**Kick-off: four-axis SCARA arm on a floor pedestal**

Assembly plants that sort and insert small parts need a fast arm that arrives with its own stand. We expect to build 1,500 a year.

**Work**
- Payload 6 kg, reach 650 mm, over at least 260° round the stand.
- The tool shank's lower end must travel from 1,330 down to 1,130 mm above the floor. The customers' trays fix this.
- Tool speed: 7.5 m/s level with the arm stretched; 1.8 m/s vertical and 2,000°/s roll, both at once.
- 25 mm up, 300 mm across, 25 mm down and back with 2 kg: 0.8 s.
- Repeatability ±0.02 mm in the plane.
- Downward push 200 N, or roll torque 3 N m, continuous.

**Safety and upkeep**
- The tool must not sink when power fails.
- After a control fault at full speed, swing and lift must end at mechanical limits. Cheap parts may be spoiled.
- No homing run after a power cut.

**Interfaces**
- Existing grippers clamp on a 20 mm h7 shank.
- The existing controller stands apart, on one cable: 200 V, four servo motors, 1,580 W in all.
- Two 4 mm air lines and eight signal lines must reach the arm's outer end. The stand needs at least four air outlets.
- Rejects up to 35 mm across drop at the stand's front into a bin 300 mm wide, rim at 800 mm.

**Limits**
- Floor space 700 mm square, height 2.1 m.
- 200 kg complete. The arm alone 35 kg, so that two people can lift it off.
- IP20, 0 to 45 °C.
- Works cost €7,000 without controller.

We are automation builders with a machine and sheet-metal shop, and buy our castings. No single tool may cost over €60,000. Final assembly has four fitters on one shift.

---

## What has to be swung, lifted and stopped

I split the reach into 350 mm and 300 mm. At 440°/s and 700°/s the stretched tool moves at 7.68 × 0.65 + 12.2 × 0.30 = 8.7 m/s.

The outer link, with three drives in it, comes to about 12 kg. Stretched, the shoulder sees 6 × 0.65² + 12 × 0.5² = 5.5 kg m², and about 6 with the rest. A runaway of the shoulder alone, at full speed, carries ½ × 6 × 7.68² = 177 J.

The lifted shaft and payload weigh 64 N.

## Choosing the layout

| Question | Chosen | Rejected, and why |
|---|---|---|
| What lifts? | A shaft at the arm's end, about 6.5 kg with payload | The whole arm on a slide: about 23 kg with payload, at 1.8 m/s |
| Hinge reducers | Strain wave | Planetary with 1 arcmin of play: 650 × 0.00029 = 0.19 mm at the tool |
| Elbow motor | On the elbow | In the base with a belt: saves only 1.25 × 0.35² = 0.15 kg m² and adds belt stretch |
| Wires | Outside conduit from base to arm | Through hollow reducers: dearer units, with each motor moved aside on a belt |
| Column | 200 mm square, 6 mm wall | 100 mm square: about nine times as limber |

The cost aim settles the conduit, which lets both reducers sit directly on plain motor shafts.

## Four axes against their motors

| Axis | Drive | Gives |
|---|---|---|
| Shoulder | 750 W, size 25, 51:1 | 51 N m rated, 127 peak; 3,740 rpm at 440°/s |
| Elbow | 400 W, size 20, 51:1 | 33 N m rated, 73 peak; 5,950 rpm at 700°/s |
| Lift | 230 W, belt 36:54, 30 mm lead | 0.73 × 1.5 × 2π / 0.030 = 229 N, about 205 N after losses |
| Roll | 200 W, gearhead 10:1, belt 40:50 | 0.32 × 12.5 = 4 N m, about 3.5 N m after losses |

At the hinges the reducer is the limit, not the motor: 2.4 × 51 = 122 N m would exceed the shoulder unit's rating, so the controller caps each hinge's torque at the figures above. Peak torque gives 127 / 6 = 21 rad/s². A size 20 unit there would give 12.

Each hinge's crossed roller bearing comes inside its reducer. Sixteen M4 screws on a 77 mm circle hold the shoulder's output. At about 5 kN each and 0.15 friction they carry 16 × 5,000 × 0.15 × 0.0385 = 460 N m.

## Lift and roll on one shaft

A hollow 20 mm ball screw spline is also the tool shank. Its upper nut engages the screw groove, its lower nut the straight grooves. Turning the upper nut alone lifts; turning both rolls. The lift motor must therefore follow every roll. At 1.8 m/s and 2,000°/s it runs at (3,600 + 333) × 1.5 = 5,900 rpm, under its 6,000.

One brake is not enough. With the screw nut held, 64 N on a 30 mm lead would turn the shaft with 0.31 N m and let it screw itself down. The lift brake holds 1 × 1.5 × 2π / 0.030 = 314 N, and a second one in the roll motor holds 4 N m.

## Links that resist twist

With the elbow at right angles, a 200 N push twists the inner link with 60 N m. Between the hubs the link is a box, closed but for two 30 mm core holes, 104 mm wide and at least 53 mm high, with walls of about 6 mm. Simple torsion theory gives about 0.08 mm at the tool. The same walls as an open channel would twist more than a hundred times as far. The box needs a sand core, which rules out high-pressure die casting; a gravity die accepts one, and is the cheaper tool.

The outer frame needs an open top for its drives. It is a tray with a 9 mm floor, 18 mm round the elbow, and walls that rise inside the cover to carry the motor plates.

## Running into the ends

One degree past each hinge's range, a lug cast in the inner link meets an acetal buffer on a tempered steel block. The block's foot is sunk in the casting. I estimate 52 kN at the shoulder, with the buffer crushed by 4.7 mm, and 29 kN at the elbow.

The lift stops 3 mm past its stroke. Upward, a collar raises a steel cup against a urethane ring; downward, a nut on the shaft lands on a sprung hood. Cup and ring hide in the nut housing, and the hood sits above it. The 32 mm collar comes out below when the shaft is lowered.

## Wires past two turning joints

The conduit runs in one length and turns in collets at both ends. It carries the arm's wires, the air lines and the signal cable, so nothing crosses a reducer. Absolute encoders keep count on four AAA cells, changed from outside with the power on.

## A stand that wants to tip

With only the shoulder turning, at full speed, the outer link pulls with 12 × 0.5 × 59 = 354 N at about 1.48 m, and the payload, raised, with 230 N at up to 1.34 m: 832 N m together. Weight on levelling screws 280 mm from the centre resists with only 170 × 9.81 × 0.28 = 467 N m. The 610 mm floor plate therefore takes four M20 anchors, which come boxed with the stand. The column's top bends by about 0.06 mm under the same pull.

## Pieces and how they are made

| Pieces | Material | Process and what it asks |
|---|---|---|
| Floor and top plates, gussets, column | S235 | Laser or saw, then weld; top holes drilled after welding |
| Chute, panels, conduit bracket, panel stay | DC01, 2 mm | Laser, bends of 2 mm inside radius |
| Base housing | Cast iron | Sand casting, 1.5° draft, 2.5 mm stock under the foot and on the top pad |
| Inner link, outer frame, cable box | A356 | Gravity die, then mill; sand core in the link |
| Arm cover; hub caps | ABS V0; ABS | Injection moulding, coloured through |
| Adapters, nut carrier, posts, nut pulleys | 6061-T6 | Turned; pulleys from toothed bar |
| Hinge stop blocks | 42CrMo4 | Milled, drilled, hardened |
| Stop cup and thrust ring; hood | C45; 7075-T6 | Turned |
| Stop collar and nut | Stainless 303 | Turned |

Motors, reducers, gearhead, brake, shaft with nuts, belts, motor pulleys, connectors and air manifold are bought.

## Building it with four fitters

Each hinge motor is built with its adapter on the bench and enters its casting opposite the reducer. Ring, adapter and motor screws stay finger-tight while the slowly turning motor centres the wave generator. The lift and roll drives drop in on their plates, whose slots tension the belts. The shaft, run through its stroke, centres the upper nut before its screws are tightened. For service, four screws free the cover. Whether four fitters on one shift can build 1,500 a year isn't shown yet: the hours for each arm and stand have to be timed on a trial build.

## Check against the brief

| Target | Verdict |
|---|---|
| 6 kg, 650 mm, 260° | Reach met: 650 mm over 296°, of which longer buffers may take up to 36°; payload to be tested |
| Shank end 1,330 to 1,130 mm | Met: 1,336 to 1,126 mm |
| Speeds | Met by gearing: 8.7 m/s level; 1.8 m/s with 2,000°/s |
| 0.8 s cycle, ±0.02 mm | To be tested |
| 200 N push, 3 N m roll | Not shown: each alone, the drives' ratings give 205 N, a thin margin, and 3.5 N m less 0.3 for the held weight, but both rest on estimated losses; continuous force and torque have to be measured at 45 °C under the closed cover before release; hinge bearings under the push to be tested |
| No sinking | Holding met: 314 N against 64 N, roll also braked; the drop while the brakes close to be tested |
| Mechanical limits | Missed in part: a crash overloads the reducers, or can end on the conduit or the stand; the rest to be tested |
| No homing run | Absolute encoders fitted; battery life to be tested |
| Shank, controller | Met: 20 h7; one cable, 750 + 400 + 230 + 200 = 1,580 W |
| Air and signals | Missed in part: two air lines and eight signal lines end on top of the outer link, about 220 to 240 mm short of the shaft, so before release their sockets must move out beside it, by a route yet to be found, which may change the cover's mould; outlets met, with six |
| Rejects | Missed in part: the fixed stops still to come will keep the tool from the chute, whose place further out has to be worked out and the drop tested there; sizes met, with a 42 mm entry and an outlet about 200 mm wide at 919 mm |
| Floor, height | Met: 610 mm square; about 1.8 m in mid-swing, an estimated 1.9 m at its end; the moved chute's overhang to be checked against 700 mm |
| Mass | Met by estimate: 170 kg, arm about 30 kg |
| IP20, 0 to 45 °C | To be tested |
| €7,000 | Not costed; solid-shaft reducers, outside conduit and stock bar serve it |
| No tool over €60,000 | Open: the casting dies and the moulds for cover and caps must be quoted before they are ordered |

I see these weak spots; whatever must change in them comes before release:
- A full-speed crash spoils the hinge's buffer and exceeds the reducer's static rating, so the reducer must be inspected. It is no cheap part: longer, softer buffers must bring the load under its rating. Their length is still open; it costs the shoulder some of the 36° it has to spare, and the elbow some of its fold.
- Full lift and full roll speed together, 2 m/s and 2,500°/s, would need 6,625 rpm. The controller limits the pair to the lift motor's 6,000 rpm.
- Folded to the side it swings to, the arm can meet the conduit; folded and lowered, the shaft can meet the stand. Controller zones prevent both. A control fault can defeat them, so fixed stops must do it too; their angles have to be worked out. As the elbow then folds less, the chute must move outward to stay within the tool's reach, yet keep the stand inside its 700 mm.
- The folded tool comes no nearer than 175 mm to the shoulder axis, so rejects drop beside the chute's middle.
- Without floor anchors it must not run at speed. The controller holds the tool to 250 mm/s until they are confirmed tight.

The model doesn't have the open changes yet: it still has the short buffers, with the chute and the air and signal sockets in their old places, and it lacks the added fixed stops. Its parts list has still to take in the boxed floor anchors.

design.py (build123d, millimetres) builds the pieces and their assembly, and ends with product, the parts list, where each made piece names the folder of its shop programs. Its other words: bodies: what moves as one, the first standing still; joins: how the copies of a body hold; joints: a tree, each at 0 in the pose drawn; stops: copies that meet at the end of a range; couples: gears, screws, belts and cables; order: each copy with the way it comes from, and how far; show: about six seconds of the product at work; yearly: how many are made in a year; spec: the ratings, loads, sizes and flows of such a product; drives: what moves each axis; tools: tool points with their payload; unit: two parts of one bought reducer or screw; harnesses: wires and cables with their ends, holds and runs, cut to length. Part 1 of 4:

FILE: design.py
"""Four-axis SCARA robot, 6 kg, 650 mm reach, on a welded pedestal."""
import functools
import math
from types import SimpleNamespace as Sizes

from build123d import *


# ---------------------------------------------------------------- axes
INNER_LENGTH, OUTER_LENGTH = 350, 300
J1_POSE, J2_POSE = 50, 44  # from straight ahead, which is -y
J1_LIMIT, J2_LIMIT, J4_LIMIT = 148, 150, 720
STROKE, STROKE_LEFT_UP = 210, 12
OVERSWING, OVERTRAVEL = 1, 3  # from the end of a range to its buffer: degrees on J1 and J2, mm on J3
DRAFT, POCKET_DRAFT, STOCK = 1.5, 2, 1.5  # castings: walls, pockets and pads, machining stock
CAST_FILLET, PAD_FILLET = 2, 1.5
PITCH = {3: 0.5, 4: 0.7, 5: 0.8, 6: 1, 10: 1.5, 12: 1.75}  # ISO metric coarse
CLEAR = {3: 3.4, 4: 4.5, 5: 5.5, 6: 6.6, 10: 11}
FIT = 0.04  # comes off every spigot
LEAD_IN = 0.5
EDGE_BREAK, BRUSHED_EDGE = 0.5, 0.3  # off the cut edges that a hand meets: of plates and castings, and of the chute's sheet
SHEET, BEND = 2, 2  # folded steel: thickness, inside radius
CLINCH_HOLE, STANDOFF_HOLE = 5.4, 4.2  # self-clinching nuts M4; standoffs and nuts M3


def ring_of(circle, count, start=0):
    """Points on a bolt circle."""
    return [(circle / 2 * math.cos(a), circle / 2 * math.sin(a)) for a in (math.radians(start + k * 360 / count) for k in range(count))]


def corners(x, y, about=(0, 0)):
    """Four points, x and y to each side of a centre."""
    return [(about[0] + i * x, about[1] + j * y) for i, j in ((-1, -1), (1, -1), (1, 1), (-1, 1))]


# ---------------------------------------------------------------- pedestal (heights from the floor)
PLATE, FLOOR_GAP = 25, 10
FLOOR_SIDE, FLOOR_CORNER, FLOOR_HOLES, ANCHOR_HOLE = 610, 20, 280, 22
COLUMN_SIDE, COLUMN_CORNER, COLUMN_LENGTH = 200, 14, 1120
COLUMN_WALL = 6
TOP_SIDE, TOP_CORNER = 250, 12
COLUMN_FOOT = FLOOR_GAP + PLATE
MOUNT = COLUMN_FOOT + COLUMN_LENGTH + PLATE
GUSSET, GUSSET_OUTLINE = 20, [(28, 0), (150, 0), (150, 85), (45, 322), (0, 322), (0, 28)]  # the toe leaves room for an M20 washer and a socket
GUSSET_FREE = GUSSET_OUTLINE[1:5]  # the edges that are not welded
LEVELLER = Sizes(stud=92, pad=50, height=108)
CHUTE_Z = 919  # its lower edge; the chute's heights count from there
CHUTE = Sizes(top=328, bottom=208, taper=124, bend=139, lip=60, lean=30, funnel=97, depth=74, inset=7)
CHUTE_TAB = Sizes(length=34, width=30, hole=22, z=1020)
MANIFOLD = Sizes(x=-20, z=1045, length=130, height=30, depth=28, screws=118, ports=6, port_pitch=18)
CLIP_X, CLIP_HEIGHTS, CLIP, CLIP_SEAT = 74, (475, 677, 879), (22, 15, 9), 3
SPARE_HOLES = corners(47.5, 73, (22.5, 1024))  # y and z in the column's left face

# ---------------------------------------------------------------- base (heights from the mounting face)
FOOT_SIDE, FOOT_CORNER, FOOT, FOOT_SEAT, FOOT_SPOT = 180, 10, 16, 14, 22
FOOT_BOLTS = corners(75, 75)
FOOT_DOWELS, DOWEL, DOWEL_SUNK, DOWEL_PRESS = [(-52, -80), (52, -80)], 8, 12, 0.04
BASE_RADIUS, BASE_NECK, BASE_BLEND, BASE_TOP, BASE_BACK, BASE_EDGE = 81, 63, 20, 177, 90, 1.2
BASE_WALL, BASE_ROOM_BACK, BASE_STOCK, BASE_FILLET = 7.5, 81, 2.5, 3
J1_SEAT, J1_PAD, J1_PAD_TOP = 181, 136, 183
DECK, DECK_RELIEF, BASE_CEILING = 15, 117.5, 160  # wall between reducer and motor adapter, the adapter's recess, the cast face round it
BOTTOM = Sizes(radius=86, neck=62, back=86, recess=5, play=0.5, screws=[*ring_of(160, 2, 30), *ring_of(160, 2, 150)])
BOX = Sizes(width=132, height=154, depth=82, z=95, corner=8, wall=4.5, roof=8, floor=7, boss=16)
BOX_WINDOW, BOX_SCREWS, BOX_EARTH, BOX_TIE = (76, 110, 11), corners(46, 60), (49, -10), (-48, 25)
BOX_TOP = BOX.z + BOX.height / 2
EARTH_SPOT, EARTH_SEAT = 16, BOX.floor + 0.5  # bare metal under the earth terminal, masked for painting
PANEL_SCREWS = corners(59, 70)
# On the rear panel, as seen from behind
MAIN_SOCKET = Sizes(at=(0, -50), cut=(62, 35), flange=(93, 43), screws=corners(41.5, 16), tail=10, hood=(73, 43, 45), entry=26, gland=8, earth=(24, -11), earth_depth=8)  # heavy-duty housing, size 10 B
PANEL_AIR, PANEL_USER, PANEL_EARTH = [(22, -13), (42, -13)], (0, -13), (53, -30)
BATTERY = Sizes(at=(28, 32), size=(52, 49, 12.2), floor=1.5, cells=4, pitch=11.5, cell=(10.3, 44.3), rim=(72, 55), thick=2.5, screws=corners(31.5, 12), play=0.6, tag=4)  # four AAA cells, changed from outside
BASE_BOARD = Sizes(at=(-33, 20), size=(40, 82), holes=corners(15.5, 37))
AIR_HOLE, USER_HOLE, BUTTON_HOLE, USER_TAIL = 12.2, 16.2, 12.2, 12
BOARD, BOARD_CORNER, BOARD_SPACER = 1.6, 2, 6
GLAND = Sizes(thread=25, pitch=1.5, tail=9, flats=30, bore=20.6, conduit=23.2, tip=27, grip=11.7, base_y=152, arm_x=-10)
COLLET = Sizes(od=26, z=6.5, shoulder=7.5, seat=8, top=20, claws=(11.5, 15), root=21)  # turns in the gland; the conduit ends at seat, with the claws in two of its corrugations
BASE_GUARD = Sizes(length=133, d=29)
ARM_GUARD = Sizes(length=70, d=35)
MAST = Sizes(back=(98, 262), front=(40, 176), tongue=122, thick=4, band=(3, 45), band_x=(23, 65), bend=10, slot=38, screws=corners(29, 15, (0, 146)), coupler=(-33, 236), holes=corners(16, 14, (12, 226)))
COIL = Sizes(cable=13, radius=82, x=-98, y=176, pitch=14, turns=3, ear=30, slot=(4, 9))
PLUG = Sizes(at=(-122, -32), yaw=-4, size=(58, 80, 43))

# ---------------------------------------------------------------- inner link
SHOULDER_RADIUS, ELBOW_RADIUS, WAIST, WAIST_BLEND = 78, 64, 104, 150
LINK_BOTTOM, SHOULDER_TOP, ELBOW_TOP, LINK_FALL, LINK_EDGE = 180, 247, 233, (66, 180), 3
LINK_WALL, LINK_WEB, LINK_PILOT, LUG_WALL = 6, 12, 4, 12  # the last backs the stop lugs
LINK_PARTING = LINK_BOTTOM - STOCK
SHOULDER_POCKET, ELBOW_POCKET, CAP_RECESS = 72, 58, 54  # radii
CORE_PRINTS, CORE_PRINT, CORE_PLUG = [(122, 0), (242, 0)], 27, 30
# Under each hub cap a 6 mm gauge pin drops through the link into the base or the outer frame when that axis stands at zero.
ZERO_PIN = Sizes(d=6, shoulder=59.5, elbow=49.5, sunk=7)
SHOULDER_PIN, ELBOW_PIN = (0, ZERO_PIN.shoulder), (INNER_LENGTH, ZERO_PIN.elbow)
SHOULDER_CLAMPS, ELBOW_CLAMPS = [(-56, -20), (-56, 20)], [(INNER_LENGTH + 44, -16), (INNER_LENGTH + 44, 16)]  # holes for the mill's fixture
CAP = Sizes(rim=126, top=114, height=7, wall=2, screws=ring_of(96, 4, 45), well=9, seat=2.5, pip=3, land=1)

# ---------------------------------------------------------------- outer link
OUTER_PLAN = Sizes(rear=64, side=1800, corner=42, front=360, flat=36)  # radii and front face of the outline at the seam
CREASE = [(-64, 354, 4), (-30, 352, 4), (40, 342, 2.2), (105, 335, 0.3), (180, 361, 0.3), (240, 358, 1.8), (320, 349, 4), (361, 343, 4)]  # on the cover: x, height, width
SKIRT, SKIRT_RADIUS, SKIRT_BLEND, FRAME_BOTTOM, SEAM = 235, 62, 9, 246, 274
NOSE = Sizes(top=60, tip=40, z=210, bore=33)
COVER = Sizes(top=442, flat=(48, 120), nose=(358, 352), slope=27, wall=2.5, edge=8, crease=5, blend=1, lean=4, slot=22.5, slot_end=118, bay=35, bay_x=(-14, 10, 82, 94), quill_hole=29)
SLOT_LAND = Sizes(x=-57, lean=3, top=355)  # inside the cover, on each side of its slot, from the seam to the crease
COVER_GATE = Sizes(width=6, relief=12, relief_x=363.2, depth=0.8)  # under the cover's front rim; its vestige lies in a relief of the frame
TRAY = Sizes(floor=255, lip=3, lip_inset=3, end=266, root=264, root_end=126)  # root: the thick floor round the elbow
# A wall rises inside the cover from the elbow to the nut tower, and the two motor plates tie its sides together
WALL = Sizes(outside=4, inside=9.5, top=306, end=298, knee=(278, 47))  # from the seam's outline; knee: where it turns in to the tower
J2_SEAT = 239
TOWER = Sizes(radius=49.5, wall=12, top=322, window=(105, 165), screws=[*ring_of(99, 8)[:3], (-49.5, 0), *ring_of(99, 8)[6:]])
LUG = Sizes(face=-60, back=-52, width=42, top=309, step=283, screws=[(-11, 294), (11, 294)])
POST = Sizes(width=13, thread=6, depth=12, x=22, y=51)  # cast on the wall, for the motor plates
MOTOR_PLATE = Sizes(length=64, width=118, thick=4, corner=5, slot=4)
PLATE_Z, PLATE_SEAT = 305, (88, 246)  # height and ends of the wall's milled top
MOTOR_WELL = Sizes(length=70, width=68, corner=14, z=243.5, wall=4.5, bay=(44, 26, 5), bay_at=(-21, 30), bay_z=251)  # with a bay for the encoder's plug
STAY = Sizes(x=87, z=266, foot=57, ear=106, width=52, head=76, neck=408, notch=(48, 418), screws=[(64, -19), (64, 19)], pad=(36, 104), pad_at=(71, 0))
ARM_EARTHS, BRACKET_EARTH = [(60, -46), (60, 46)], (10, 335)  # from the base, and on to a stud in the conduit bracket
FLOOR_TIES, PLATE_TIE, TIE_MOUNT = [(82, -36), (82, 36)], (0, -51), (15, 11, 7)
ARM_BOARD = Sizes(z=328, size=(64, 70), holes=corners(21, 30.5))
BRACKET = Sizes(width=42, wide=76, foot=284, jog=(351, 363), upper_x=-53, end=121, flare=(-40, -26))
COVER_SCREW_Y, COVER_SCREW_REAR, COVER_SCREW_FRONT = 32, -18, 99
ARM_AIR, ARM_USER, ARM_BUTTON = [(61, -11), (61, 11)], (82, 0), (106, 0)

# ---------------------------------------------------------------- drives, all
# Hat-type strain wave units, sizes 25 and 20, with their own crossed roller bearings
J1_GEAR = Sizes(od=110, ring=24, out=85, height=34, teeth=63.5, fixed_circle=102, out_circle=77, screw=4, hub=30, seal=89, out_seal=67)
J2_GEAR = Sizes(od=90, ring=20, out=70, height=29, teeth=50.8, fixed_circle=84, out_circle=62, screw=3, hub=24, seal=73, out_seal=53.5)
GEAR_SCREWS, OUTPUT_SCREWS, FLEX_FLANGE = 12, 16, 3.5
GEAR_RATIO = 51  # of a 50 to 1 unit whose circular spline is the output
# A wedge-shaped lug in the link meets an acetal buffer on a tempered steel block, whose foot lies deep in a pocket of the casting.
# angle: from the block's middle to the lug's as they meet; lean: to the buffer's; buffer: width and thickness; counterbore: diameter and depth.
# A knock at jog speed leaves the buffer whole. A crash at full speed with 6 kg crushes it, at 110 MPa, before anything else meets:
# J1 180 J in 4.7 mm with 52 kN, J2 76 J in 3.6 mm with 29 kN. The buffer is then replaced, and the reducer inspected.
J1_STOP = Sizes(radius=63, width=13, height=28, foot=14, lean=15, buffer=(12, 12), screw=6, counterbore=(10.5, 7), screws=(33, 46), angle=180 - J1_LIMIT - OVERSWING)
J2_STOP = Sizes(radius=51.5, width=10, height=24, foot=11, lean=15, buffer=(9, 10), screw=4, counterbore=(7.5, 4.5), screws=(34, 46), angle=180 - J2_LIMIT - OVERSWING)
STOP = Sizes(play=0.1, root=1, screw_length=16, thread=11, lug_gap=2, lug_draft=1)
BUFFER_SCREW = Sizes(below_top=8, seat=4, counterbore=6, thread=5)  # M3; its head lies deeper than the buffer is crushed
# AC servo motors with the usual 80 and 60 mm flanges; mouth: x and y of the power socket, and how far the encoder's socket lies behind the encoder's face
J1_MOTOR = Sizes(side=80, body=87, encoder=20, pilot=70, circle=90, screw=5, shaft=19, reach=40, rotor=42, stack=45, bearing=(20, 42, 12), keys=[(6, 24, 14)], end_screw=5, mouth=(53, 13, 10), shoulder=0, brake=0, tapped=False)
J2_MOTOR = Sizes(side=60, body=70, encoder=16, pilot=50, circle=70, screw=4, shaft=14, reach=40, rotor=32, stack=38, bearing=(15, 32, 9), keys=[(5, 24, 14)], end_screw=4, mouth=(20, 35.5, 8), shoulder=0, brake=0, tapped=False)
J3_MOTOR = Sizes(side=60, body=48, encoder=12, pilot=50, circle=70, screw=4, shaft=8, reach=50, rotor=32, stack=22, bearing=(10, 22, 6), keys=[(2, 8, 10), (2, 38, 10)], end_screw=0, mouth=(20, 35.5, -1), shoulder=4.5, brake=0, tapped=True)
J4_MOTOR = Sizes(**{**vars(J3_MOTOR), "body": 40, "stack": 14, "reach": 18, "keys": [(2, 6, 10)], "mouth": (20, -35.5, -1), "shoulder": 0, "brake": 15, "tapped": False})
MOTOR_FLANGE, MOTOR_PILOT = 8, 3
MOTOR_BRAKE = Sizes(room=38, disc=32, plate=2, gap=0.1)  # built into the J4 motor
J1_ADAPTER = Sizes(od=116, spigot=76, seal=30)
J2_ADAPTER = Sizes(od=94, spigot=60, seal=24)
ADAPTER = Sizes(flange=9, spigot=10, seal=7, groove=2.7, groove_depth=1.55, groove_z=4)
MOTOR_FACE = DECK + ADAPTER.flange  # behind the reducer's seat
WAVE_WEB = 4
GEARHEAD = Sizes(length=38, flange=(60, 86), screws=corners(12, 37), shaft=14, shoulder=6.5, reach=35, key=(5, 12, 14), ratio=10)
BRAKE = Sizes(od=56, length=29, flange=3, circle=48, posts=corners(12, 38), post=27, post_d=8, plate=(60, 88), corner=16, bore=16)
# Ball screw spline 20 with two rotary nuts
QUILL_SHAFT = Sizes(d=20, bore=14, length=435, z=144, lead=30, plain=72)
TOOL_FLAT = Sizes(z=6, length=14, depth=1)
NUT = Sizes(seat=56, flange=72, thick=6, circle=64, race=46)
SPLINE_NUT = Sizes(z=301, length=63, barrel=43.5, neck=21, bearing=21, tail=32, circle=36)  # z: the face that takes the pulley
SCREW_NUT = Sizes(z=317, length=49, barrel=39.5, neck=11, bearing=25, tail=39, circle=31)
SPLINE_SEAT, SCREW_SEAT = SPLINE_NUT.z - SPLINE_NUT.neck - NUT.thick, SCREW_NUT.z + SCREW_NUT.neck
CARRIER = Sizes(od=108, thick=8, spigot=91, spigot_length=1.5, relief=81, belt_way=(22, 12))  # its spigot is a ring, with two gaps for the J3 belt: y, width
# Upward, a collar that hides in the cone lifts a steel cup against a buffer round the spline nut's tail; the collar rests on a wire ring, which its recess shuts in.
# A thrust ring leads the blow past the nut and its balls, into the fixed flange and its six screws: 27 J in 5 mm, with 13 kN.
# Downward, a flanged nut on the quill's top lands on a hood that stands still over the screw nut, on a buffer ring that takes the same energy.
COLLAR = Sizes(od=32, width=6.5, recess=22.1, screw_z=4.1)
CUP = Sizes(bore=25, inside=33.5, od=39.6, flange=48, wall=2, give=6, play=0.4, buffer=(36, 48, 17.3), preload=0.3, bulge=52)
THRUST_RING = Sizes(bore=34, od=55.8, thick=4, relief=(47, 0.5))
STOP_WIRE, STOP_GROOVE = 2, 1.1  # DIN 7993 A 20: wire, radius of its groove
STOP_NUT = Sizes(thread=17, pitch=1, length=9, body=19.8, od=25, flange=3, flats=23)
HOOD = Sizes(wall=4, bore=20.8, top=44, give=5, slope=35, buffer=(75, 89, 14))
CUP_TOP = SPLINE_NUT.z - SPLINE_NUT.length
CUP_Z, THRUST_Z = CUP_TOP - CUP.give - CUP.wall, SPLINE_NUT.z - SPLINE_NUT.neck - SPLINE_NUT.bearing - THRUST_RING.thick
COLLAR_Z = CUP_Z - OVERTRAVEL - STROKE_LEFT_UP - COLLAR.width
NUT_FLOOR = THRUST_Z - 0.5
NOSE_STEPS = [(CUP.bulge, CUP_TOP + CUP.give - 1), (CUP.flange + CUP.play, CUP_TOP - CUP.wall), (CUP.od + CUP.play, CUP_Z - 0.5)]  # diameter and floor of the bores for buffer and cup
HOOD_Z = TOWER.top + CARRIER.thick + HOOD.buffer[2]
PULLEY_WEB, PULLEY_BORE, PULLEY_WELL = 4, 22, 41
# Round-tooth belts HTD 3M and 5M; tooth: half its outline, along the belt and below the land; groove: the pulleys' depth, root radius and tip radius
J3_BELT = Sizes(pitch=3, teeth=106, small=36, large=54, width=9, back=0.8, land=0.38, tooth=[(0.35, 1.15), (0.65, 0.94), (0.88, 0.55), (1.1, 0)], face=(309.5, 322), hub=22, groove=(1.28, 0.93, 0.3))
J4_BELT = Sizes(pitch=5, teeth=115, small=40, large=50, width=15, back=1.17, land=0.57, tooth=[(0.58, 1.94), (1.07, 1.61), (1.44, 0.97), (1.8, 0)], face=(285, 305), hub=30, groove=(2.16, 1.58, 0.48))
# Each motor pulley is pushed home on its shaft's shoulder, which sets the belt's height; its flanges guide the belt
PULLEY_FLANGE, BELT_FLOAT = 0.8, 0.5
J3_BELT.z = PLATE_Z + J3_MOTOR.shoulder + PULLEY_FLANGE + BELT_FLOAT + J3_BELT.width / 2
J4_BELT.z = PLATE_Z + MOTOR_PLATE.thick - GEARHEAD.shoulder - PULLEY_FLANGE - BELT_FLOAT - J4_BELT.width / 2


def pitch_radius(belt, teeth):
    return teeth * belt.pitch / (2 * math.pi)


def belt_centres(belt):
    """Distance between the pulleys for the belt's length."""
    straight = belt.pitch * (belt.teeth - (belt.small + belt.large) / 2)
    return (straight + math.sqrt(straight ** 2 - 8 * pitch_radius(belt, belt.large - belt.small) ** 2)) / 4


J3_X, J4_X = OUTER_LENGTH - belt_centres(J3_BELT), OUTER_LENGTH - belt_centres(J4_BELT)
POSTS = [*corners(POST.x, POST.y, (J3_X, 0)), *corners(POST.x, POST.y, (J4_X, 0))]
J1_OUTPUT, J2_OUTPUT = J1_SEAT + J1_GEAR.height, J2_SEAT - J2_GEAR.height


def output_screws(gear):
    return ring_of(gear.out_circle, OUTPUT_SCREWS, 180 / OUTPUT_SCREWS)


def stop_screws(stop, middle=0):
    """The screws of a stop block whose middle lies at that angle."""
    return [ring_of(2 * stop.radius, 1, middle + side * angle)[0] for side in (-1, 1) for angle in stop.screws[::side]]


J1_STOP_SCREWS, J2_STOP_SCREWS = stop_screws(J1_STOP, 90), stop_screws(J2_STOP)


def slope_plane(x, below=0.0):
    """The cover's rear slope at x, or a plane that far under it."""
    a = math.radians(COVER.slope)
    top = Plane((x, 0, COVER.top - (COVER.flat[0] - x) * math.tan(a)), x_dir=(math.cos(a), 0, math.sin(a)), z_dir=(-math.sin(a), 0, math.cos(a)))
    return top.offset(-below)


# ================================================================ features
ON = (Align.CENTER, Align.CENTER, Align.MIN)
CENTRE = [(0, 0)]


def level(z):
    return Plane.XY.offset(z)


def rounds(points, d, z0, z1, mode=Mode.ADD, plane=Plane.XY):
    """Cylinders between two heights over a plane."""
    with Locations(*[plane.location * Pos(x, y, min(z0, z1)) for x, y in points]):
        Cylinder(d / 2, abs(z1 - z0), align=ON, mode=mode)


def holes(points, d, z0, z1, plane=Plane.XY):
    rounds(points, d, z0, z1, Mode.SUBTRACT, plane)


def blind_threads(points, d, z0, z1, plane=Plane.XY):
    """Threads from z0 to z1, drilled two pitches deeper."""
    holes(points, d, z0, z1, plane)
    holes(points, d - PITCH[d], z0, z1 + math.copysign(2 * PITCH[d], z1 - z0), plane)


def zero_hole(at, mouth, way):
    """A blind reamed hole for the zero pin, drilled 1 deeper."""
    holes([at], ZERO_PIN.d, mouth, mouth + way * ZERO_PIN.sunk)
    holes([at], ZERO_PIN.d - 0.2, mouth, mouth + way * (ZERO_PIN.sunk + 1))


def seat(at, d, mouth, floor):
    """A locating bore with a lead-in at its mouth."""
    holes([at], d, mouth, floor)
    with Locations(Location((*at, mouth), (0 if floor > mouth else 180, 0, 0))):
        Cone(d / 2 + LEAD_IN, d / 2, LEAD_IN, align=ON, mode=Mode.SUBTRACT)


def extrude_drafted(sketch, amount, taper, mode=Mode.ADD, end_radius=0):
    """Extrudes a level sketch up or down, narrowing by the draft angle, and rounds the far end."""
    solids = []
    for face in sketch.faces():
        solid = Solid.extrude_taper(face if face.normal_at().Z > 0 else -face, (0, 0, abs(amount)), taper)
        z = face.center().Z
        if (solid.center().Z - z) * amount < 0:
            solid = solid.mirror(level(z))
        solids.append(solid.fillet(end_radius, solid.edges().group_by(Axis.Z)[-(amount > 0)]) if end_radius else solid)
    add(solids, mode=mode)


def fillet_feet(casting, z, radius=PAD_FILLET):
    """Rounds the foot of all that stands free on the casting's level faces at z."""
    floors = casting.faces().filter_by(Plane.XY).filter_by_position(Axis.Z, z - 0.01, z + 0.01)
    fillet([edge for face in floors for wire in face.inner_wires() for edge in wire.edges()], radius)


def break_outline(*faces):
    chamfer([edge for face in faces for edge in face.outer_wire().edges()], EDGE_BREAK)


def brush_edges(faces):
    """Breaks both sides of the cut edges among a folded sheet's faces."""
    across = lambda edge: abs(edge.length - SHEET) < 0.01
    chamfer([edge for face in faces if any(map(across, face.edges())) for edge in face.edges() if not across(edge)], BRUSHED_EDGE)


def half_section(*points):
    """Sketch to revolve about z, from (diameter, z) corners."""
    with BuildSketch(Plane.XZ) as section:
        with BuildLine():
            Polyline(*[(d / 2, z) for d, z in points], close=True)
        make_face()
    return section.sketch


def discs(points, d, z):
    with BuildSketch(level(z)) as sketch:
        with Locations(*points):
            Circle(d / 2)
    return sketch.sketch


def pad(length, width, corner, z=0, at=(0, 0)):
    with BuildSketch(level(z)) as sketch:
        with Locations(at):
            RectangleRounded(length, width, corner)
    return sketch.sketch


def hexagon(flats, z, bore=0):
    with BuildSketch(level(z)) as sketch:
        RegularPolygon(flats / 2, 6, major_radius=False)
        if bore:
            Circle(bore / 2, mode=Mode.SUBTRACT)
    return sketch.sketch


def folded_section(middle_line):
    """Section in x and z of a strip folded along the corners of its middle line."""
    with BuildSketch(Plane.XZ) as section:
        with BuildLine():
            FilletPolyline(*middle_line, radius=BEND + SHEET / 2)
            offset(amount=SHEET / 2)
        make_face()
        for end, before in (middle_line[:2], middle_line[:-3:-1]):
            with Locations(Location(end, math.degrees(math.atan2(end[1] - before[1], end[0] - before[0])))):
                Rectangle(SHEET, 2 * SHEET, align=(Align.MIN, Align.CENTER), mode=Mode.SUBTRACT)
    return section.sketch


def flange(start, end, height):
    """Folds a flange up from the edge start to end of a sheet that lies on z = 0, to the left of that edge."""
    along = Vector(*end) - Vector(*start)
    out = BEND + SHEET / 2
    with BuildSketch(Plane((*start, 0), x_dir=(along.Y, -along.X, 0), z_dir=-along)) as section:
        with BuildLine():
            CenterArc((0, SHEET + BEND), out, -90, 90)
            Line((out, SHEET + BEND), (out, height))
        trace(line_width=SHEET)
    extrude(section.sketch, amount=along.length, dir=along.normalized())


def keyseat(shaft, key):
    """Seat for a DIN 6885 key (width, start, length) on the +x side of a shaft."""
    width, start, length = key
    with BuildSketch(Plane.YZ.offset(shaft / 2 - 0.6 * width)) as slot:
        with Locations((0, start + length / 2)):
            SlotOverall(length, width, rotation=90)
    extrude(slot.sketch, amount=width, mode=Mode.SUBTRACT)


def keyed_bore(shaft, width, z0, z1):
    holes(CENTRE, shaft, z0, z1)
    with Locations((0, 0, z0)):
        Box(shaft / 2 + 0.4 * width + 0.2, width, z1 - z0, align=(Align.MIN, Align.CENTER, Align.MIN), mode=Mode.SUBTRACT)


# ================================================================ pedestal
def make_floor_plate():
    with BuildPart() as plate:
        extrude(pad(FLOOR_SIDE, FLOOR_SIDE, FLOOR_CORNER), amount=PLATE)
        holes(ring_of(2 * FLOOR_HOLES, 4), ANCHOR_HOLE, 0, PLATE)  # for the floor anchors, without which it must not run at speed
        chamfer(plate.faces().filter_by(Plane.XY).edges(), EDGE_BREAK)
        holes(corners(FLOOR_HOLES, FLOOR_HOLES), 12, 0, PLATE)  # M12 for the levelling screws
        holes(CENTRE, ANCHOR_HOLE, 0, PLATE)  # vents the column
    return plate.part


def column_threads():
    """Thread, place from the floor and outward direction of each tapped hole in the column."""
    half = COLUMN_SIDE / 2
    return [*[(6, (side * half, CHUTE_TAB.hole - half, CHUTE_TAB.z), (side, 0, 0)) for side in (-1, 1)],
            *[(4, (MANIFOLD.x + side * MANIFOLD.screws / 2, half, MANIFOLD.z), (0, 1, 0)) for side in (-1, 1)],
            *[(4, (CLIP_X, half, z), (0, 1, 0)) for z in CLIP_HEIGHTS],
            *[(6, (-half, y, z), (-1, 0, 0)) for y, z in SPARE_HOLES]]


def make_column():
    with BuildPart() as column:
        with BuildSketch():
            RectangleRounded(COLUMN_SIDE, COLUMN_SIDE, COLUMN_CORNER)
            offset(amount=-COLUMN_WALL, mode=Mode.SUBTRACT)
        extrude(amount=COLUMN_LENGTH)
        for d, (x, y, z), out in column_threads():
            holes(CENTRE, d, 0, -COLUMN_WALL, Plane((x, y, z - COLUMN_FOOT), z_dir=out))
    return column.part


def make_gusset():
    with BuildPart() as gusset:
        with BuildSketch():
            Polygon(*GUSSET_OUTLINE, align=None)
        extrude(amount=GUSSET)
        free = [Vector(*a) / 2 + Vector(*b) / 2 + Vector(0, 0, z) for a, b in zip(GUSSET_FREE, GUSSET_FREE[1:]) for z in (0, GUSSET)]
        chamfer([gusset.edges().sort_by_distance(middle)[0] for middle in free], EDGE_BREAK)
    return gusset.part


def make_top_plate():
    with BuildPart() as plate:
        extrude(pad(TOP_SIDE, TOP_SIDE, TOP_CORNER), amount=PLATE)
        break_outline(*plate.faces().filter_by(Plane.XY))
        holes(FOOT_BOLTS, 10, 0, PLATE)  # M10 on the robot's 150 mm square
        holes(FOOT_DOWELS, DOWEL - DOWEL_PRESS, PLATE, PLATE - DOWEL_SUNK)
    return plate.part


def chute_line():
    """Middle line of the chute's back: x runs up the column, z away from it."""
    lean = math.radians(CHUTE.lean)
    return [(0, SHEET / 2), (CHUTE.bend, SHEET / 2), (CHUTE.bend + CHUTE.lip * math.cos(lean), SHEET / 2 + CHUTE.lip * math.sin(lean))]


def make_chute_back():
    with BuildPart() as back:
        extrude(folded_section(chute_line()), amount=CHUTE.top / 2, both=True)
        with BuildSketch():
            Polygon((0, CHUTE.bottom / 2), (CHUTE.taper, CHUTE.top / 2), (0, CHUTE.top / 2), align=None)
            mirror(about=Plane.XZ)
        extrude(amount=SHEET, both=True, mode=Mode.SUBTRACT)
        brush_edges(back.faces())
    return back.part


def make_chute_tab():
    with BuildPart() as tab:
        with BuildSketch() as outline:
            Rectangle(CHUTE_TAB.length, CHUTE_TAB.width, align=(Align.MIN, Align.CENTER))
            fillet(outline.vertices().group_by(Axis.X)[-1], 5)
        extrude(amount=SHEET)
        holes([(CHUTE_TAB.hole, 0)], CLEAR[6], 0, SHEET)
    return tab.part


def funnel_face():
    low = CHUTE.bottom / 2 - CHUTE.inset
    high = low + (CHUTE.top - CHUTE.bottom) / 2 * CHUTE.funnel / CHUTE.taper
    return [(low, SHEET), (high, CHUTE.funnel), (-high, CHUTE.funnel), (-low, SHEET)]


def make_chute_funnel():
    face = funnel_face()
    with BuildPart() as funnel:
        root = lambda: funnel.faces().filter_by(GeomType.PLANE).sort_by(Axis.Z)[0]
        flange(face[0], face[1], CHUTE.depth)
        brush_edges(funnel.faces() - [root()])
        extrude(root(), amount=CHUTE.top / 2, dir=(-1, 0, 0))
        split(bisect_by=Plane.YZ)
        mirror(about=Plane.YZ)
    return funnel.part


def mast_line():
    """Middle line of the band round the mast bracket."""
    (xf, xb), yf, yb = MAST.band_x, MAST.front[1], MAST.back[1]
    return [(xf, yf), (xb, yb), (-xb, yb), (-xf, yf)]


def make_mast_band():
    with BuildPart() as band:
        with BuildSketch():
            with BuildLine():
                FilletPolyline(*mast_line(), radius=MAST.bend)
            trace(line_width=MAST.band[0])
        extrude(amount=MAST.band[1], dir=(0, 0, 1))
    return band.part


def make_mast_bracket():
    side = [(MAST.front[0], MAST.tongue), MAST.front, MAST.back]
    with BuildPart() as bracket:
        with BuildSketch() as floor:
            Polygon(*side, *[(-x, y) for x, y in side[::-1]], align=None)
            fillet(floor.vertices().group_by(Axis.Y)[-1], MAST.bend)
            offset(amount=MAST.band[0] / 2)
            with Locations((0, COIL.y)):
                RectangleRounded((COIL.turns - 0.5) * COIL.pitch - COIL.slot[0] / 2 - COIL.x, COIL.ear, 5, align=(Align.MAX, Align.CENTER))
            with Locations(*[(COIL.x + (0.5 - k) * COIL.pitch, COIL.y) for k in range(COIL.turns)]):  # slots for the coil's ties
                RectangleRounded(*COIL.slot, 1, mode=Mode.SUBTRACT)
            with Locations((0, MAST.tongue)):  # open to the front, so that it slides on round the wired conduit
                SlotCenterToCenter(2 * (GLAND.base_y - MAST.tongue), MAST.slot, rotation=90, mode=Mode.SUBTRACT)
        extrude(amount=MAST.thick)
        holes(MAST.screws, CLEAR[4], 0, MAST.thick)
        holes(MAST.holes, CLEAR[6], 0, MAST.thick)
        holes([MAST.coupler], USER_HOLE, 0, MAST.thick)
    return bracket.part


def make_levelling_screw():
    s = LEVELLER
    with BuildPart() as screw:
        revolve(half_section((0, 0), (10, 0), (12, 1), (12, s.stud), (22, s.stud), (s.pad, s.height - 5), (s.pad, s.height - 1), (s.pad - 2, s.height), (0, s.height)), Axis.Z)
        extrude(hexagon(17, s.stud), amount=-8)
    return screw.part


def make_manifold():
    m = MANIFOLD
    with BuildPart() as manifold:
        extrude(pad(m.length, m.height, 2), amount=m.depth)
        holes(ring_of(m.screws, 2), CLEAR[4], 0, m.depth)
        ports = [((k - (m.ports - 1) / 2) * m.port_pitch, m.depth / 2) for k in range(m.ports)]
        rounds(ports, 12, 0, -m.height / 2 - 12, plane=Plane.XZ)  # push-in outlets
        holes(ports, 6, 0, -m.height / 2 - 12, Plane.XZ)
    return manifold.part


def make_tie_mount(across, along, height):
    with BuildPart() as mount:
        extrude(pad(across, along, 2), amount=height)
        with Locations((0, 0, CLIP_SEAT)):
            Box(9, along, height, align=ON, mode=Mode.SUBTRACT)  # saddle
            Box(across, 5, 2, align=ON, mode=Mode.SUBTRACT)  # way for the tie
        holes(CENTRE, CLEAR[4], 0, CLIP_SEAT)
    return mount.part


def make_air_coupler():
    with BuildPart() as coupler:
        revolve(half_section((7, -10), (16, -10), (16, 0), (22, 0), (22, 40), (27, 42), (27, 72), (20, 80), (16, 92), (12, 94), (10, 110), (7, 110)), Axis.Z)
        extrude(hexagon(24, 0, 16), amount=12)
    return coupler.part


# ================================================================ base
def base_plan(radius, neck, back, corner, blend=BASE_BLEND):
    """A round front, with a neck toward the cable box."""
    with BuildSketch() as plan:
        Circle(radius)
        Rectangle(2 * neck, back, align=(Align.CENTER, Align.MIN))
        fillet([v for v in plan.vertices() if 1 < v.Y < back - 1], blend)
        fillet(plan.vertices().group_by(Axis.Y)[-1], corner)
    return plan.sketch


@functools.cache
def base_room():
    """The hollow for the J1 motor, which a sand core forms"""
    with BuildPart() as room:
        extrude_drafted(level(-BASE_STOCK) * base_plan(BASE_RADIUS - BASE_WALL, BASE_NECK - BASE_WALL, BASE_ROOM_BACK, 15), BASE_CEILING + BASE_STOCK, DRAFT, end_radius=4)
    return room.part


@functools.cache
def base_casting():
    """The casting's outside, with its machining stock."""
    stock = BASE_STOCK
    with BuildPart() as base:
        extrude_drafted(level(-stock) * base_plan(BASE_RADIUS, BASE_NECK, BASE_BACK + 6, 7), BASE_TOP + stock, DRAFT)
        fillet(base.edges().group_by(Axis.Z)[-1], BASE_EDGE)
        extrude_drafted(pad(FOOT_SIDE, FOOT_SIDE + stock, FOOT_CORNER, -stock, (0, stock / 2)), FOOT + stock, POCKET_DRAFT, end_radius=BASE_EDGE)
        fillet([e for e in base.edges(Select.NEW) if e.bounding_box().min.Z > FOOT - 0.1], BASE_FILLET)
        extrude_drafted(discs(CENTRE, J1_PAD, BASE_TOP), J1_PAD_TOP + stock - BASE_TOP, POCKET_DRAFT)
        fillet(base.edges().filter_by_position(Axis.Z, BASE_TOP, BASE_TOP).sort_by_distance((0, 0, BASE_TOP))[0], BASE_FILLET)
    return base.part


def make_base_housing():
    rear = Plane((0, BASE_BACK, BOX.z), x_dir=(-1, 0, 0), z_dir=(0, 1, 0))
    under_deck = J1_SEAT - DECK
    with BuildPart() as base:
        add(base_casting())
        add(base_room(), mode=Mode.SUBTRACT)
        split(bisect_by=Plane.XY)
        split(bisect_by=level(J1_PAD_TOP), keep=Keep.BOTTOM)
        split(bisect_by=rear, keep=Keep.BOTTOM)
        # Seats of the reducer and of the motor adapter
        seat((0, 0), J1_GEAR.od, J1_PAD_TOP, J1_SEAT)
        seat((0, 0), J1_ADAPTER.spigot, under_deck, J1_SEAT)
        holes(CENTRE, DECK_RELIEF, under_deck, BASE_CEILING - 1)
        holes(ring_of(J1_GEAR.fixed_circle, GEAR_SCREWS, 15), J1_GEAR.screw, J1_SEAT, under_deck)
        holes(ring_of(J1_GEAR.fixed_circle, 4), J1_MOTOR.screw, J1_SEAT, under_deck)
        # Pocket of the stop block, and the hole for the zero pin
        extrude(Pos(0, 0, J1_PAD_TOP) * Rot(0, 0, 90) * stop_foot(J1_STOP), amount=J1_STOP.foot, dir=(0, 0, -1), mode=Mode.SUBTRACT)
        holes(J1_STOP_SCREWS, J1_STOP.screw, J1_PAD_TOP, BASE_CEILING - 1)
        zero_hole((ZERO_PIN.shoulder, 0), J1_PAD_TOP, -1)
        # Foot
        holes(FOOT_BOLTS, CLEAR[10], 0, FOOT)
        holes(FOOT_BOLTS, FOOT_SPOT, FOOT_SEAT, FOOT + BASE_FILLET)
        holes(FOOT_DOWELS, DOWEL, 0, FOOT)
        extrude(base_plan(BOTTOM.radius + BOTTOM.play, BOTTOM.neck + BOTTOM.play, BOTTOM.back + BOTTOM.play, 15), amount=BOTTOM.recess, mode=Mode.SUBTRACT)
        blind_threads(BOTTOM.screws, 4, BOTTOM.recess, BOTTOM.recess + 7.2)
        # Rear face
        with BuildSketch(rear):
            RectangleRounded(*BOX_WINDOW)
        extrude(amount=-18, mode=Mode.SUBTRACT)
        holes(BOX_SCREWS, 5, 0, -20, rear)
    return base.part


def make_bottom_plate():
    with BuildPart() as plate:
        extrude(base_plan(BOTTOM.radius, BOTTOM.neck, BOTTOM.back, 15), amount=SHEET)
        holes(BOTTOM.screws, CLEAR[4], 0, SHEET)
    return plate.part


@functools.cache
def cable_box_casting():
    """z runs from the base's rear face backward, y is up."""
    b, rim, top_stock = BOX, BOX.depth + STOCK, 3.5
    with BuildPart() as room:
        with BuildSketch(level(rim)) as mouth:
            with Locations((0, (b.wall - b.roof) / 2)):
                Rectangle(b.width - 2 * b.wall, b.height - b.wall - b.roof)
            with Locations(*corners(b.width / 2, b.height / 2)):
                Circle(b.boss, mode=Mode.SUBTRACT)
            fillet(mouth.vertices(), 4.5)
        extrude_drafted(mouth.sketch, b.floor - rim, DRAFT)
        fillet(room.edges().group_by(Axis.Z)[0], 1.5)
    with BuildPart() as box:
        extrude_drafted(pad(b.width, b.height + top_stock, b.corner, rim, (0, top_stock / 2)), -rim - STOCK, DRAFT)
        add(room.part, mode=Mode.SUBTRACT)
        extrude_drafted(discs([BOX_EARTH], EARTH_SPOT - 2, b.floor), STOCK, 10)
        extrude_drafted(pad(*BOX_WINDOW, b.floor), -b.floor - STOCK, 3, Mode.SUBTRACT)
    return box.part


def make_cable_box():
    roof = Plane((0, BOX.height / 2, -BASE_BACK), x_dir=(-1, 0, 0), z_dir=(0, 1, 0))
    with BuildPart() as box:
        add(cable_box_casting())
        split(bisect_by=Plane.XY)
        split(bisect_by=level(BOX.depth), keep=Keep.BOTTOM)
        split(bisect_by=roof, keep=Keep.BOTTOM)
        holes(BOX_SCREWS, CLEAR[5], 0, BOX.floor)
        holes([BOX_EARTH, BOX_TIE], 4, 0, EARTH_SEAT)
        holes([BOX_EARTH], EARTH_SPOT, EARTH_SEAT, BOX.floor + STOCK)
        blind_threads(PANEL_SCREWS, 4, BOX.depth, BOX.depth - 8)
        holes([(0, GLAND.base_y)], GLAND.thread, 0, -12, roof)  # M25 x 1.5
        holes(MAST.screws, 4, 0, -12, roof)
    return box.part


def moved(points, by):
    return [(x + by[0], y + by[1]) for x, y in points]


def make_rear_panel():
    with BuildPart() as panel:
        extrude(pad(BOX.width, BOX.height, BOX.corner), amount=SHEET)
        extrude(pad(*MAIN_SOCKET.cut, 2, at=MAIN_SOCKET.at), amount=SHEET, mode=Mode.SUBTRACT)
        holes(PANEL_SCREWS, CLEAR[4], 0, SHEET)
        holes(PANEL_AIR, AIR_HOLE, 0, SHEET)
        holes([PANEL_USER], USER_HOLE, 0, SHEET)
        holes([PANEL_EARTH], 4, 0, SHEET)  # the sheet round the earth stud, the standoffs and the user socket's nut is masked for coating
        holes(moved(MAIN_SOCKET.screws, MAIN_SOCKET.at), CLINCH_HOLE, 0, SHEET)
        holes(moved(BASE_BOARD.holes, BASE_BOARD.at), STANDOFF_HOLE, 0, SHEET)
        extrude(pad(BATTERY.size[1] + BATTERY.play, BATTERY.size[0] + BATTERY.play, 1, at=BATTERY.at), amount=SHEET, mode=Mode.SUBTRACT)
        holes(moved([(y, x) for x, y in BATTERY.screws], BATTERY.at), STANDOFF_HOLE, 0, SHEET)
    return panel.part


def cell_places():
    """The middle of each cell in the holder, with z toward its plus end; every other cell is turned round."""
    b = BATTERY
    return [Location((0, (k - (b.cells - 1) / 2) * b.pitch, b.floor + b.cell[0] / 2), (0, 90 if k % 2 else -90, 0)) for k in range(b.cells)]


def contact_tags(width, mode):
    """The solder tags by which the contacts are pressed into the holder's floor."""
    b = BATTERY
    with GridLocations(b.size[0] - 3.4, b.pitch, 2, b.cells):
        Box(0.4, width, b.floor + 2, align=ON, mode=mode)


def make_battery_holder():
    b, (length, width, height) = BATTERY, BATTERY.size
    with BuildPart() as holder:  # a tub that is shut toward the wiring; its rim lies on the outside of the panel
        extrude(pad(length, width, 1), amount=height)
        extrude(pad(*b.rim, 4, height), amount=-b.thick)
        with Locations((0, 0, b.floor)):
            Box(length - 3, width - 3, height, align=ON, mode=Mode.SUBTRACT)
            with GridLocations(0, b.pitch, 1, b.cells - 1):  # ribs between the cells
                Box(length - 3, 1.2, 3, align=ON)
        with Locations(*[(x, y, height) for x, y in b.screws[::2]]):
            CounterSinkHole(CLEAR[3] / 2, 3.36, counter_sink_angle=90)
        holes(b.screws[1::2], CLEAR[3], 0, height)
        contact_tags(b.tag - FIT, Mode.SUBTRACT)
    return holder.part


def make_battery_lid():
    with BuildPart() as lid:
        extrude(pad(*BATTERY.rim, 4), amount=BATTERY.thick)
        fillet(lid.edges().group_by(Axis.Z)[-1], 1)
        holes(BATTERY.screws[1::2], CLEAR[3], 0, BATTERY.thick)
    return lid.part


def make_battery_contacts():
    wall, end = BATTERY.size[0] / 2 - 1.5, BATTERY.cell[1] / 2
    with BuildPart() as pair:  # the coils of the conical spring are drawn smooth
        with Locations((0, 0, 0.2 - wall), (0, 0, wall - 0.2)):
            Box(7.4, 8.4, 0.4)
        rounds(CENTRE, 3.4, end, wall)
        revolve(half_section((6.3, -wall), (7, -wall), (4, 0.3 - end), (3.3, 0.3 - end)), Axis.Z)
    with BuildPart() as contacts:
        with Locations(*cell_places()):
            add(pair.part)
        contact_tags(BATTERY.tag, Mode.ADD)
    return contacts.part


def make_cell():
    d, length = BATTERY.cell
    with BuildPart() as cell:
        revolve(half_section((0, 0), (d - 0.8, 0), (d, 0.5), (d, length - 1.7), (d - 0.8, length - 1.2), (3.7, length - 1.2), (3.7, length), (0, length)), Axis.Z)
    return cell.part


def make_board(board):
    with BuildPart() as bare:
        extrude(pad(*board.size, BOARD_CORNER), amount=BOARD)
        holes(board.holes, 3.2, 0, BOARD)
    return bare.part


def make_battery_board():
    return make_board(BASE_BOARD)


def make_arm_board():
    return make_board(ARM_BOARD)


def make_main_socket():
    s = MAIN_SOCKET
    with BuildPart() as socket:
        extrude(pad(*s.flange, 4), amount=4)
        extrude(pad(s.cut[0] - 1, s.cut[1] - 1, 2, -s.tail), amount=s.tail + 14)
        holes(s.screws, CLEAR[4], 0, 4)
        holes([s.earth], 4, -s.tail, s.earth_depth - s.tail)  # terminal of the leading earth contact, which is one with the housing
    return socket.part


def make_main_plug():
    s = MAIN_SOCKET
    with BuildPart() as plug:
        extrude(pad(*s.hood[:2], 4), amount=s.hood[2])
        fillet(plug.edges().group_by(Axis.Z)[-1], 3)
        extrude(pad(s.cut[0] - 1, s.cut[1] - 1, 2), amount=10, mode=Mode.SUBTRACT)
        rounds([(0, s.entry)], 22, 0, s.hood[0] / 2 + s.gland, plane=Plane.YZ)  # side entry
    return plug.part


def make_controller_plug():
    width, length, height = PLUG.size
    with BuildPart() as plug:
        Box(width, length, height, align=ON)
        fillet(plug.edges(), 5)
        with BuildSketch(Plane.XZ.offset(length / 2)):  # mating face
            with Locations((0, height / 2)):
                RectangleRounded(width - 12, height - 12, 2)
        extrude(amount=-6, mode=Mode.SUBTRACT)
        with BuildSketch(Plane.XZ.offset(-length / 2)):  # gland
            with Locations((0, height / 2)):
                RegularPolygon(14, 6)
        extrude(amount=-22)
    return plug.part


def make_conduit_gland(guard):
    g, length = GLAND, guard.length
    with BuildPart() as gland:
        revolve(half_section((g.bore, -g.tail), (g.thread, -g.tail), (g.thread, 0), (28, 0), (28, 7), (guard.d, 8), (guard.d, 28), (g.tip, length), (g.conduit, length), (g.conduit, COLLET.z), (g.bore, COLLET.z)), Axis.Z)
        holes(CENTRE, COLLET.od + 0.2, COLLET.z, COLLET.top + 0.2)
        revolve(half_section((g.thread - 2, -5), (g.grip, -2), (g.grip, 2), (g.thread - 2, 5)), Axis.Z)  # insert that grips the bundle
        extrude(hexagon(g.flats, 0, g.thread), amount=6)
        for z in range(34, length - 5, 10):  # grooves of the bend guard
            root = guard.d - 2.4 - (guard.d - g.tip) * (z - 28) / (length - 28)
            revolve(half_section((root, z), (36, z), (36, z + 3), (root, z + 3)), Axis.Z, mode=Mode.SUBTRACT)
    return gland.part


def make_conduit_collet():
    c, g = COLLET, GLAND
    claws = [corner for z in c.claws[::-1] for corner in ((g.conduit, z + 1.5), (c.root, z + 0.4), (c.root, z), (g.conduit, z))]
    with BuildPart() as collet:  # the conduit clicks in over the claws' ramps, down to the shoulder
        revolve(half_section((g.bore - 3, c.z), (c.od, c.z), (c.od, c.top), (g.conduit, c.top), *claws, (g.conduit, c.shoulder), (g.bore - 3, c.shoulder)), Axis.Z)
    return collet.part


def make_air_bulkhead():
    with BuildPart() as union:
        revolve(half_section((2.5, -13), (9, -13), (9, -10), (12, -10), (12, 0), (11, 0), (11, 12), (8, 12), (8, 14), (10, 14), (10, 15.5), (4, 15.5), (4, 2), (2.5, 2)), Axis.Z)
        extrude(hexagon(14, 0, 9), amount=5)
    return union.part


def make_user_socket():
    with BuildPart() as socket:  # M12, eight poles
        revolve(half_section((0, -10), (16, -10), (16, 0), (14, 0), (14, 14), (11, 14), (11, 6), (8, 6), (8, 13), (0, 13)), Axis.Z)
        extrude(hexagon(18, 0), amount=4)
        extrude(pad(13, 6, 0.5, -USER_TAIL), amount=USER_TAIL)  # header for the harness
    return socket.part


def make_release_button():
    with BuildPart() as button:
        revolve(half_section((0, -12), (12, -12), (12, 0), (17, 0), (16, 3), (10, 3), (10, 5), (0, 5.5)), Axis.Z)
    return button.part


# ================================================================ inner link
def link_side(bottom, inset=0.0):
    """The link from the side: its top falls from the shoulder to the elbow in two arcs."""
    high, low, (start, end) = SHOULDER_TOP - inset, ELBOW_TOP - inset, LINK_FALL
    back, front = -SHOULDER_RADIUS - 5, INNER_LENGTH + ELBOW_RADIUS + 5
    with BuildSketch(Plane.XZ) as side:
        with BuildLine():
            Polyline((end, low), (front, low), (front, bottom), (back, bottom), (back, high), (start, high))
            crest = TangentArc((start, high), ((start + end) / 2, (high + low) / 2), tangent=(1, 0))
            TangentArc(crest @ 1, (end, low), tangent=crest % 1)
        make_face()
    return side.sketch


@functools.cache
def link_hollow():
    """The closed box between the hubs, which a sand core forms"""
    with BuildPart() as hollow:
        with BuildSketch(level(LINK_BOTTOM)) as plan:
            Rectangle(INNER_LENGTH, WAIST - 2 * LINK_WALL - 1, align=(Align.MIN, Align.CENTER))
            Circle(SHOULDER_POCKET + LUG_WALL, mode=Mode.SUBTRACT)
            with Locations((INNER_LENGTH, 0)):
                Circle(ELBOW_POCKET + LUG_WALL, mode=Mode.SUBTRACT)
            fillet([v for v in plan.vertices() if abs(v.Y) > 1], 6)
        extrude(amount=SHOULDER_TOP - LINK_BOTTOM)
        extrude(link_side(LINK_BOTTOM + LINK_WALL, LINK_WALL), amount=WAIST, both=True, mode=Mode.INTERSECT)
        fillet(hollow.edges().filter_by(Axis.Z, reverse=True).filter_by(lambda e: e.bounding_box().size.X > 0.01), 3)
    return hollow.part


def lug_plan(stop, inner, outer, spread):
    """A stop lug on the +x side of its joint, between two radii; its flanks lie flat on the buffers, but for the spread of their draft."""
    half = stop.angle - stop.lean
    apex = (stop.buffer[1] / 2 - spread) / math.sin(math.radians(half))
    with BuildSketch() as lug:
        Polygon(*[(x, side * drafted(x - apex, half)) for x, side in ((inner, -1), (outer, -1), (outer, 1), (inner, 1))], align=None)
        fillet(lug.vertices(), 1.2)
    return lug.sketch


def gear_pocket(link, x, radius, gear, stop, mouth, output, lug_tip, lug_turn):
    """Casts a reducer's pocket from mouth, with the pad for its output and the stop lug."""
    way = math.copysign(1, output - mouth)
    floor = output + 2 * way
    extrude_drafted(discs([(x, 0)], 2 * radius, mouth), floor - mouth, POCKET_DRAFT, Mode.SUBTRACT, 3)
    extrude_drafted(discs([(x, 0)], gear.out + 11, floor), -way * (2 + LINK_PILOT), 5)
    fillet_feet(link, floor)
    lug = lug_plan(stop, gear.od / 2 + 1, radius + 3, drafted(abs(lug_tip - floor) - (stop.height - STOP.lug_gap) / 2, STOP.lug_draft))
    extrude_drafted(Pos(x, 0, floor) * Rot(0, 0, lug_turn) * lug, lug_tip - floor, STOP.lug_draft)
    fillet([e for e in link.edges(Select.NEW) if abs(e.center().Z - mouth) > 0.1], PAD_FILLET)


def cap_recess(x, mouth, floor):
    """Casts the recess for the output screws, with four bosses for the cap."""
    with BuildSketch(level(mouth)) as recess:
        with Locations((x, 0)):
            Circle(CAP_RECESS)
            with PolarLocations(CAP_RECESS, 4, 45):
                SlotOverall(23, 11, mode=Mode.SUBTRACT)
        fillet([v for v in recess.vertices() if abs(math.hypot(v.X - x, v.Y) - CAP_RECESS) < 0.01 and abs(v.Y) > 1], 3)
    extrude_drafted(recess.sketch, floor - mouth, POCKET_DRAFT, Mode.SUBTRACT, CAST_FILLET)

def link_plan(z=0.0):
    """The link from above, at the die's parting."""
    with BuildSketch(level(z)) as plan:
        Circle(SHOULDER_RADIUS)
        with Locations(Location((INNER_LENGTH, 0), 180)):
            Circle(ELBOW_RADIUS)
        Rectangle(INNER_LENGTH, WAIST, align=(Align.MIN, Align.CENTER))
        fillet([v for v in plan.vertices() if abs(v.Y) > 1], WAIST_BLEND)
    return plan.sketch


@functools.cache
def inner_link_casting():
    """The casting's outside, without the cored box, with stock on its underside."""
    with BuildPart() as link:
        extrude_drafted(link_plan(LINK_PARTING), SHOULDER_TOP - LINK_BOTTOM + 5, DRAFT)
        extrude(link_side(LINK_PARTING), amount=2 * SHOULDER_RADIUS, both=True, mode=Mode.INTERSECT)
        fillet([e for e in link.edges() if e.bounding_box().min.Z > ELBOW_TOP - 1 and e.bounding_box().size.X > 0.1], LINK_EDGE)
        gear_pocket(link, 0, SHOULDER_POCKET, J1_GEAR, J1_STOP, LINK_PARTING, J1_OUTPUT, J1_PAD_TOP + STOP.lug_gap, 0)
        gear_pocket(link, INNER_LENGTH, ELBOW_POCKET, J2_GEAR, J2_STOP, ELBOW_TOP, J2_OUTPUT, SKIRT - STOP.lug_gap, 180)
        cap_recess(0, SHOULDER_TOP, J1_OUTPUT + LINK_WEB + 1)
        cap_recess(INNER_LENGTH, LINK_PARTING, J2_OUTPUT - LINK_WEB - 1)
    return link.part


def make_inner_link():
    with BuildPart() as link:
        add(inner_link_casting())
        add(link_hollow(), mode=Mode.SUBTRACT)
        split(bisect_by=level(LINK_BOTTOM))  # the datum of both reducers' seats
        break_outline(link.faces().sort_by(Axis.Z)[0])
        chamfer(link.edges().sort_by_distance((-SHOULDER_POCKET, 0, LINK_BOTTOM))[0], EDGE_BREAK)
        holes(CORE_PRINTS, CORE_PLUG, LINK_BOTTOM, LINK_BOTTOM + LINK_WALL)
        holes([SHOULDER_PIN, ELBOW_PIN], ZERO_PIN.d, LINK_BOTTOM, SHOULDER_TOP)
        holes(SHOULDER_CLAMPS + ELBOW_CLAMPS, CLEAR[5], LINK_BOTTOM, SHOULDER_TOP)
        holes([ELBOW_PIN], 8, LINK_BOTTOM, J2_OUTPUT - LINK_WEB)  # spot face
        for x, gear, output, cap, way in ((0, J1_GEAR, J1_OUTPUT, SHOULDER_TOP, 1), (INNER_LENGTH, J2_GEAR, J2_OUTPUT, LINK_BOTTOM, -1)):
            screws = moved(output_screws(gear), (x, 0))
            seat((x, 0), gear.out, output - way * LINK_PILOT, output)
            holes(screws, CLEAR[gear.screw], output, output + way * LINK_WEB)
            holes(screws, 8, output + way * LINK_WEB, output + way * (LINK_WEB + 1))  # spot faces
            blind_threads(moved(CAP.screws, (x, 0)), 4, cap, cap - way * 9)
    return link.part


def make_hub_cap():
    c = CAP
    with BuildPart() as cap:
        ceiling, skirt = c.height - c.wall, c.rim - 2 * drafted(c.land, POCKET_DRAFT)
        revolve(half_section((c.rim, 0), (skirt, c.land), (c.top, c.height), (0, c.height), (0, ceiling), (c.top - c.wall, ceiling), (c.rim - 2 * c.wall, 0)), Axis.Z)
        for z, radius in ((c.height, 1.5 * c.wall), (ceiling, c.wall / 2)):
            fillet(cap.edges().filter_by(GeomType.CIRCLE).filter_by_position(Axis.Z, z - 0.01, z + 0.01), radius)
        extrude_drafted(discs(c.screws, c.well + 3.4, ceiling), -ceiling, POCKET_DRAFT)
        fillet_feet(cap, ceiling, c.wall / 2)
        extrude_drafted(discs(CENTRE, c.pip, ceiling), -ceiling, 1)  # what stays of the sprue
        extrude_drafted(discs(c.screws, c.well, c.height), c.seat - c.height, POCKET_DRAFT, Mode.SUBTRACT, c.wall / 4)
        holes(c.screws, CLEAR[4], 0, c.seat)
    return cap.part


def make_core_plug():
    d, wall = CORE_PLUG, LINK_WALL
    with BuildPart() as plug:  # its bead snaps in behind the wall
        revolve(half_section((0, -1), (d + 3, -1), (d + 3, 0), (d - 0.2, 0), (d - 0.2, wall + 0.1), (d + 0.7, wall + 0.1), (d - 1, wall + 2.5), (d - 2.4, wall + 2.5), (d - 2.4, 0.5), (0, 0.5)), Axis.Z)
    return plug.part


def stop_foot(stop, inset=0.0):
    """The curved foot of a stop block, and its pocket, on the +x side of the joint."""
    with BuildSketch() as foot:
        SlotArc(Edge.make_circle(stop.radius, start_angle=-stop.screws[-1], end_angle=stop.screws[-1]), stop.width - 2 * inset)
    return foot.sketch


def stop_apex(stop):
    """Where the planes of the horn's two ends meet; each lies parallel to the radius through its buffer."""
    return stop.buffer[1] / 2 / math.sin(math.radians(stop.lean)), 0


def stop_horn(stop):
    """The part of a stop block that stands in the lug's way."""
    with BuildSketch() as horn:
        add(stop_foot(stop, STOP.play))
        Polygon(*moved([(0, 0), *[ring_of(200, 1, side * stop.lean)[0] for side in (-1, 1)]], stop_apex(stop)), align=None, mode=Mode.INTERSECT)
    return horn.sketch


def buffer_seats(stop):
    """The horn's two ends, each with its origin at the buffer's screw, y up and z toward the lug."""
    return [Plane(Rot(0, 0, side * stop.lean) * Plane((stop.radius, -side * stop.buffer[1] / 2, stop.height - BUFFER_SCREW.below_top), x_dir=(-side, 0, 0), z_dir=(0, side, 0)).location) for side in (-1, 1)]


def make_stop_block(stop):
    """z = 0 is the top of the foot, flush with the casting."""
    with BuildPart() as block:
        extrude(level(-stop.foot) * stop_foot(stop, STOP.play), amount=stop.foot + stop.height, dir=(0, 0, 1))
        chamfer(block.edges().group_by(Axis.Z)[0], LEAD_IN)
        for end in buffer_seats(stop):
            with BuildSketch(Plane(end.origin, x_dir=end.z_dir, z_dir=-end.x_dir)) as step:  # down to the foot, with a rounded root
                with Locations((0, BUFFER_SCREW.below_top - stop.height)):
                    RectangleRounded(stop.radius, 2 * stop.height, STOP.root, align=Align.MIN)
            extrude(step.sketch, amount=stop.radius / 2, both=True, mode=Mode.SUBTRACT)
            blind_threads(CENTRE, 3, 0, -BUFFER_SCREW.thread, end)
        holes(stop_screws(stop), CLEAR[stop.screw], 0, -stop.foot)
        holes(stop_screws(stop), stop.counterbore[0], 0, -stop.counterbore[1])
    return block.part


def make_j1_stop_block():
    return make_stop_block(J1_STOP)


def make_j2_stop_block():
    return make_stop_block(J2_STOP)


def buffer_section(stop):
    """In y and z from the buffer's screw; it stands on the block's foot, and a bevel clears the horn's root."""
    top, foot, thick, bevel = BUFFER_SCREW.below_top, BUFFER_SCREW.below_top - stop.height, stop.buffer[1], STOP.root
    return [(foot + bevel, 0), (top, 0), (top, thick), (foot, thick), (foot, bevel)]


def make_stop_buffer(stop):
    width, thick = stop.buffer
    with BuildPart() as buffer:
        with BuildSketch(Plane.YZ):
            Polygon(*buffer_section(stop), align=None)
        extrude(amount=width / 2, both=True)
        holes(CENTRE, CLEAR[3], 0, thick)
        holes(CENTRE, BUFFER_SCREW.counterbore, BUFFER_SCREW.seat, thick)
    return buffer.part


def make_j1_stop_buffer():
    return make_stop_buffer(J1_STOP)


def make_j2_stop_buffer():
    return make_stop_buffer(J2_STOP)


# ================================================================ outer link
@functools.cache
def outer_plan(inset=0.0, z=0.0):
    """The outer link from above: a round back, bowed sides and a blunt front."""
    p = OUTER_PLAN
    centre = Vector(p.front - p.corner, p.flat / 2)
    to_rear, to_front = p.side - p.rear, p.side - p.corner
    turn = math.acos((to_rear ** 2 + centre.length ** 2 - to_front ** 2) / (2 * to_rear * centre.length))
    bow = centre.normalized().rotate(Axis.Z, -math.degrees(turn)) * to_rear
    start, end = -bow.normalized() * (p.rear - inset), centre + (centre - bow).normalized() * (p.corner - inset)
    flip = lambda v: Vector(v.X, -v.Y)
    nose = Vector(p.front - inset, p.flat / 2)
    with BuildSketch(level(z)) as plan:
        with BuildLine():
            ThreePointArc(flip(start), (inset - p.rear, 0), start)
            mirror([RadiusArc(start, end, p.side - inset), RadiusArc(end, nose, p.corner - inset)], about=Plane.XZ)
            Line(nose, flip(nose))
        make_face()
    return plan.sketch
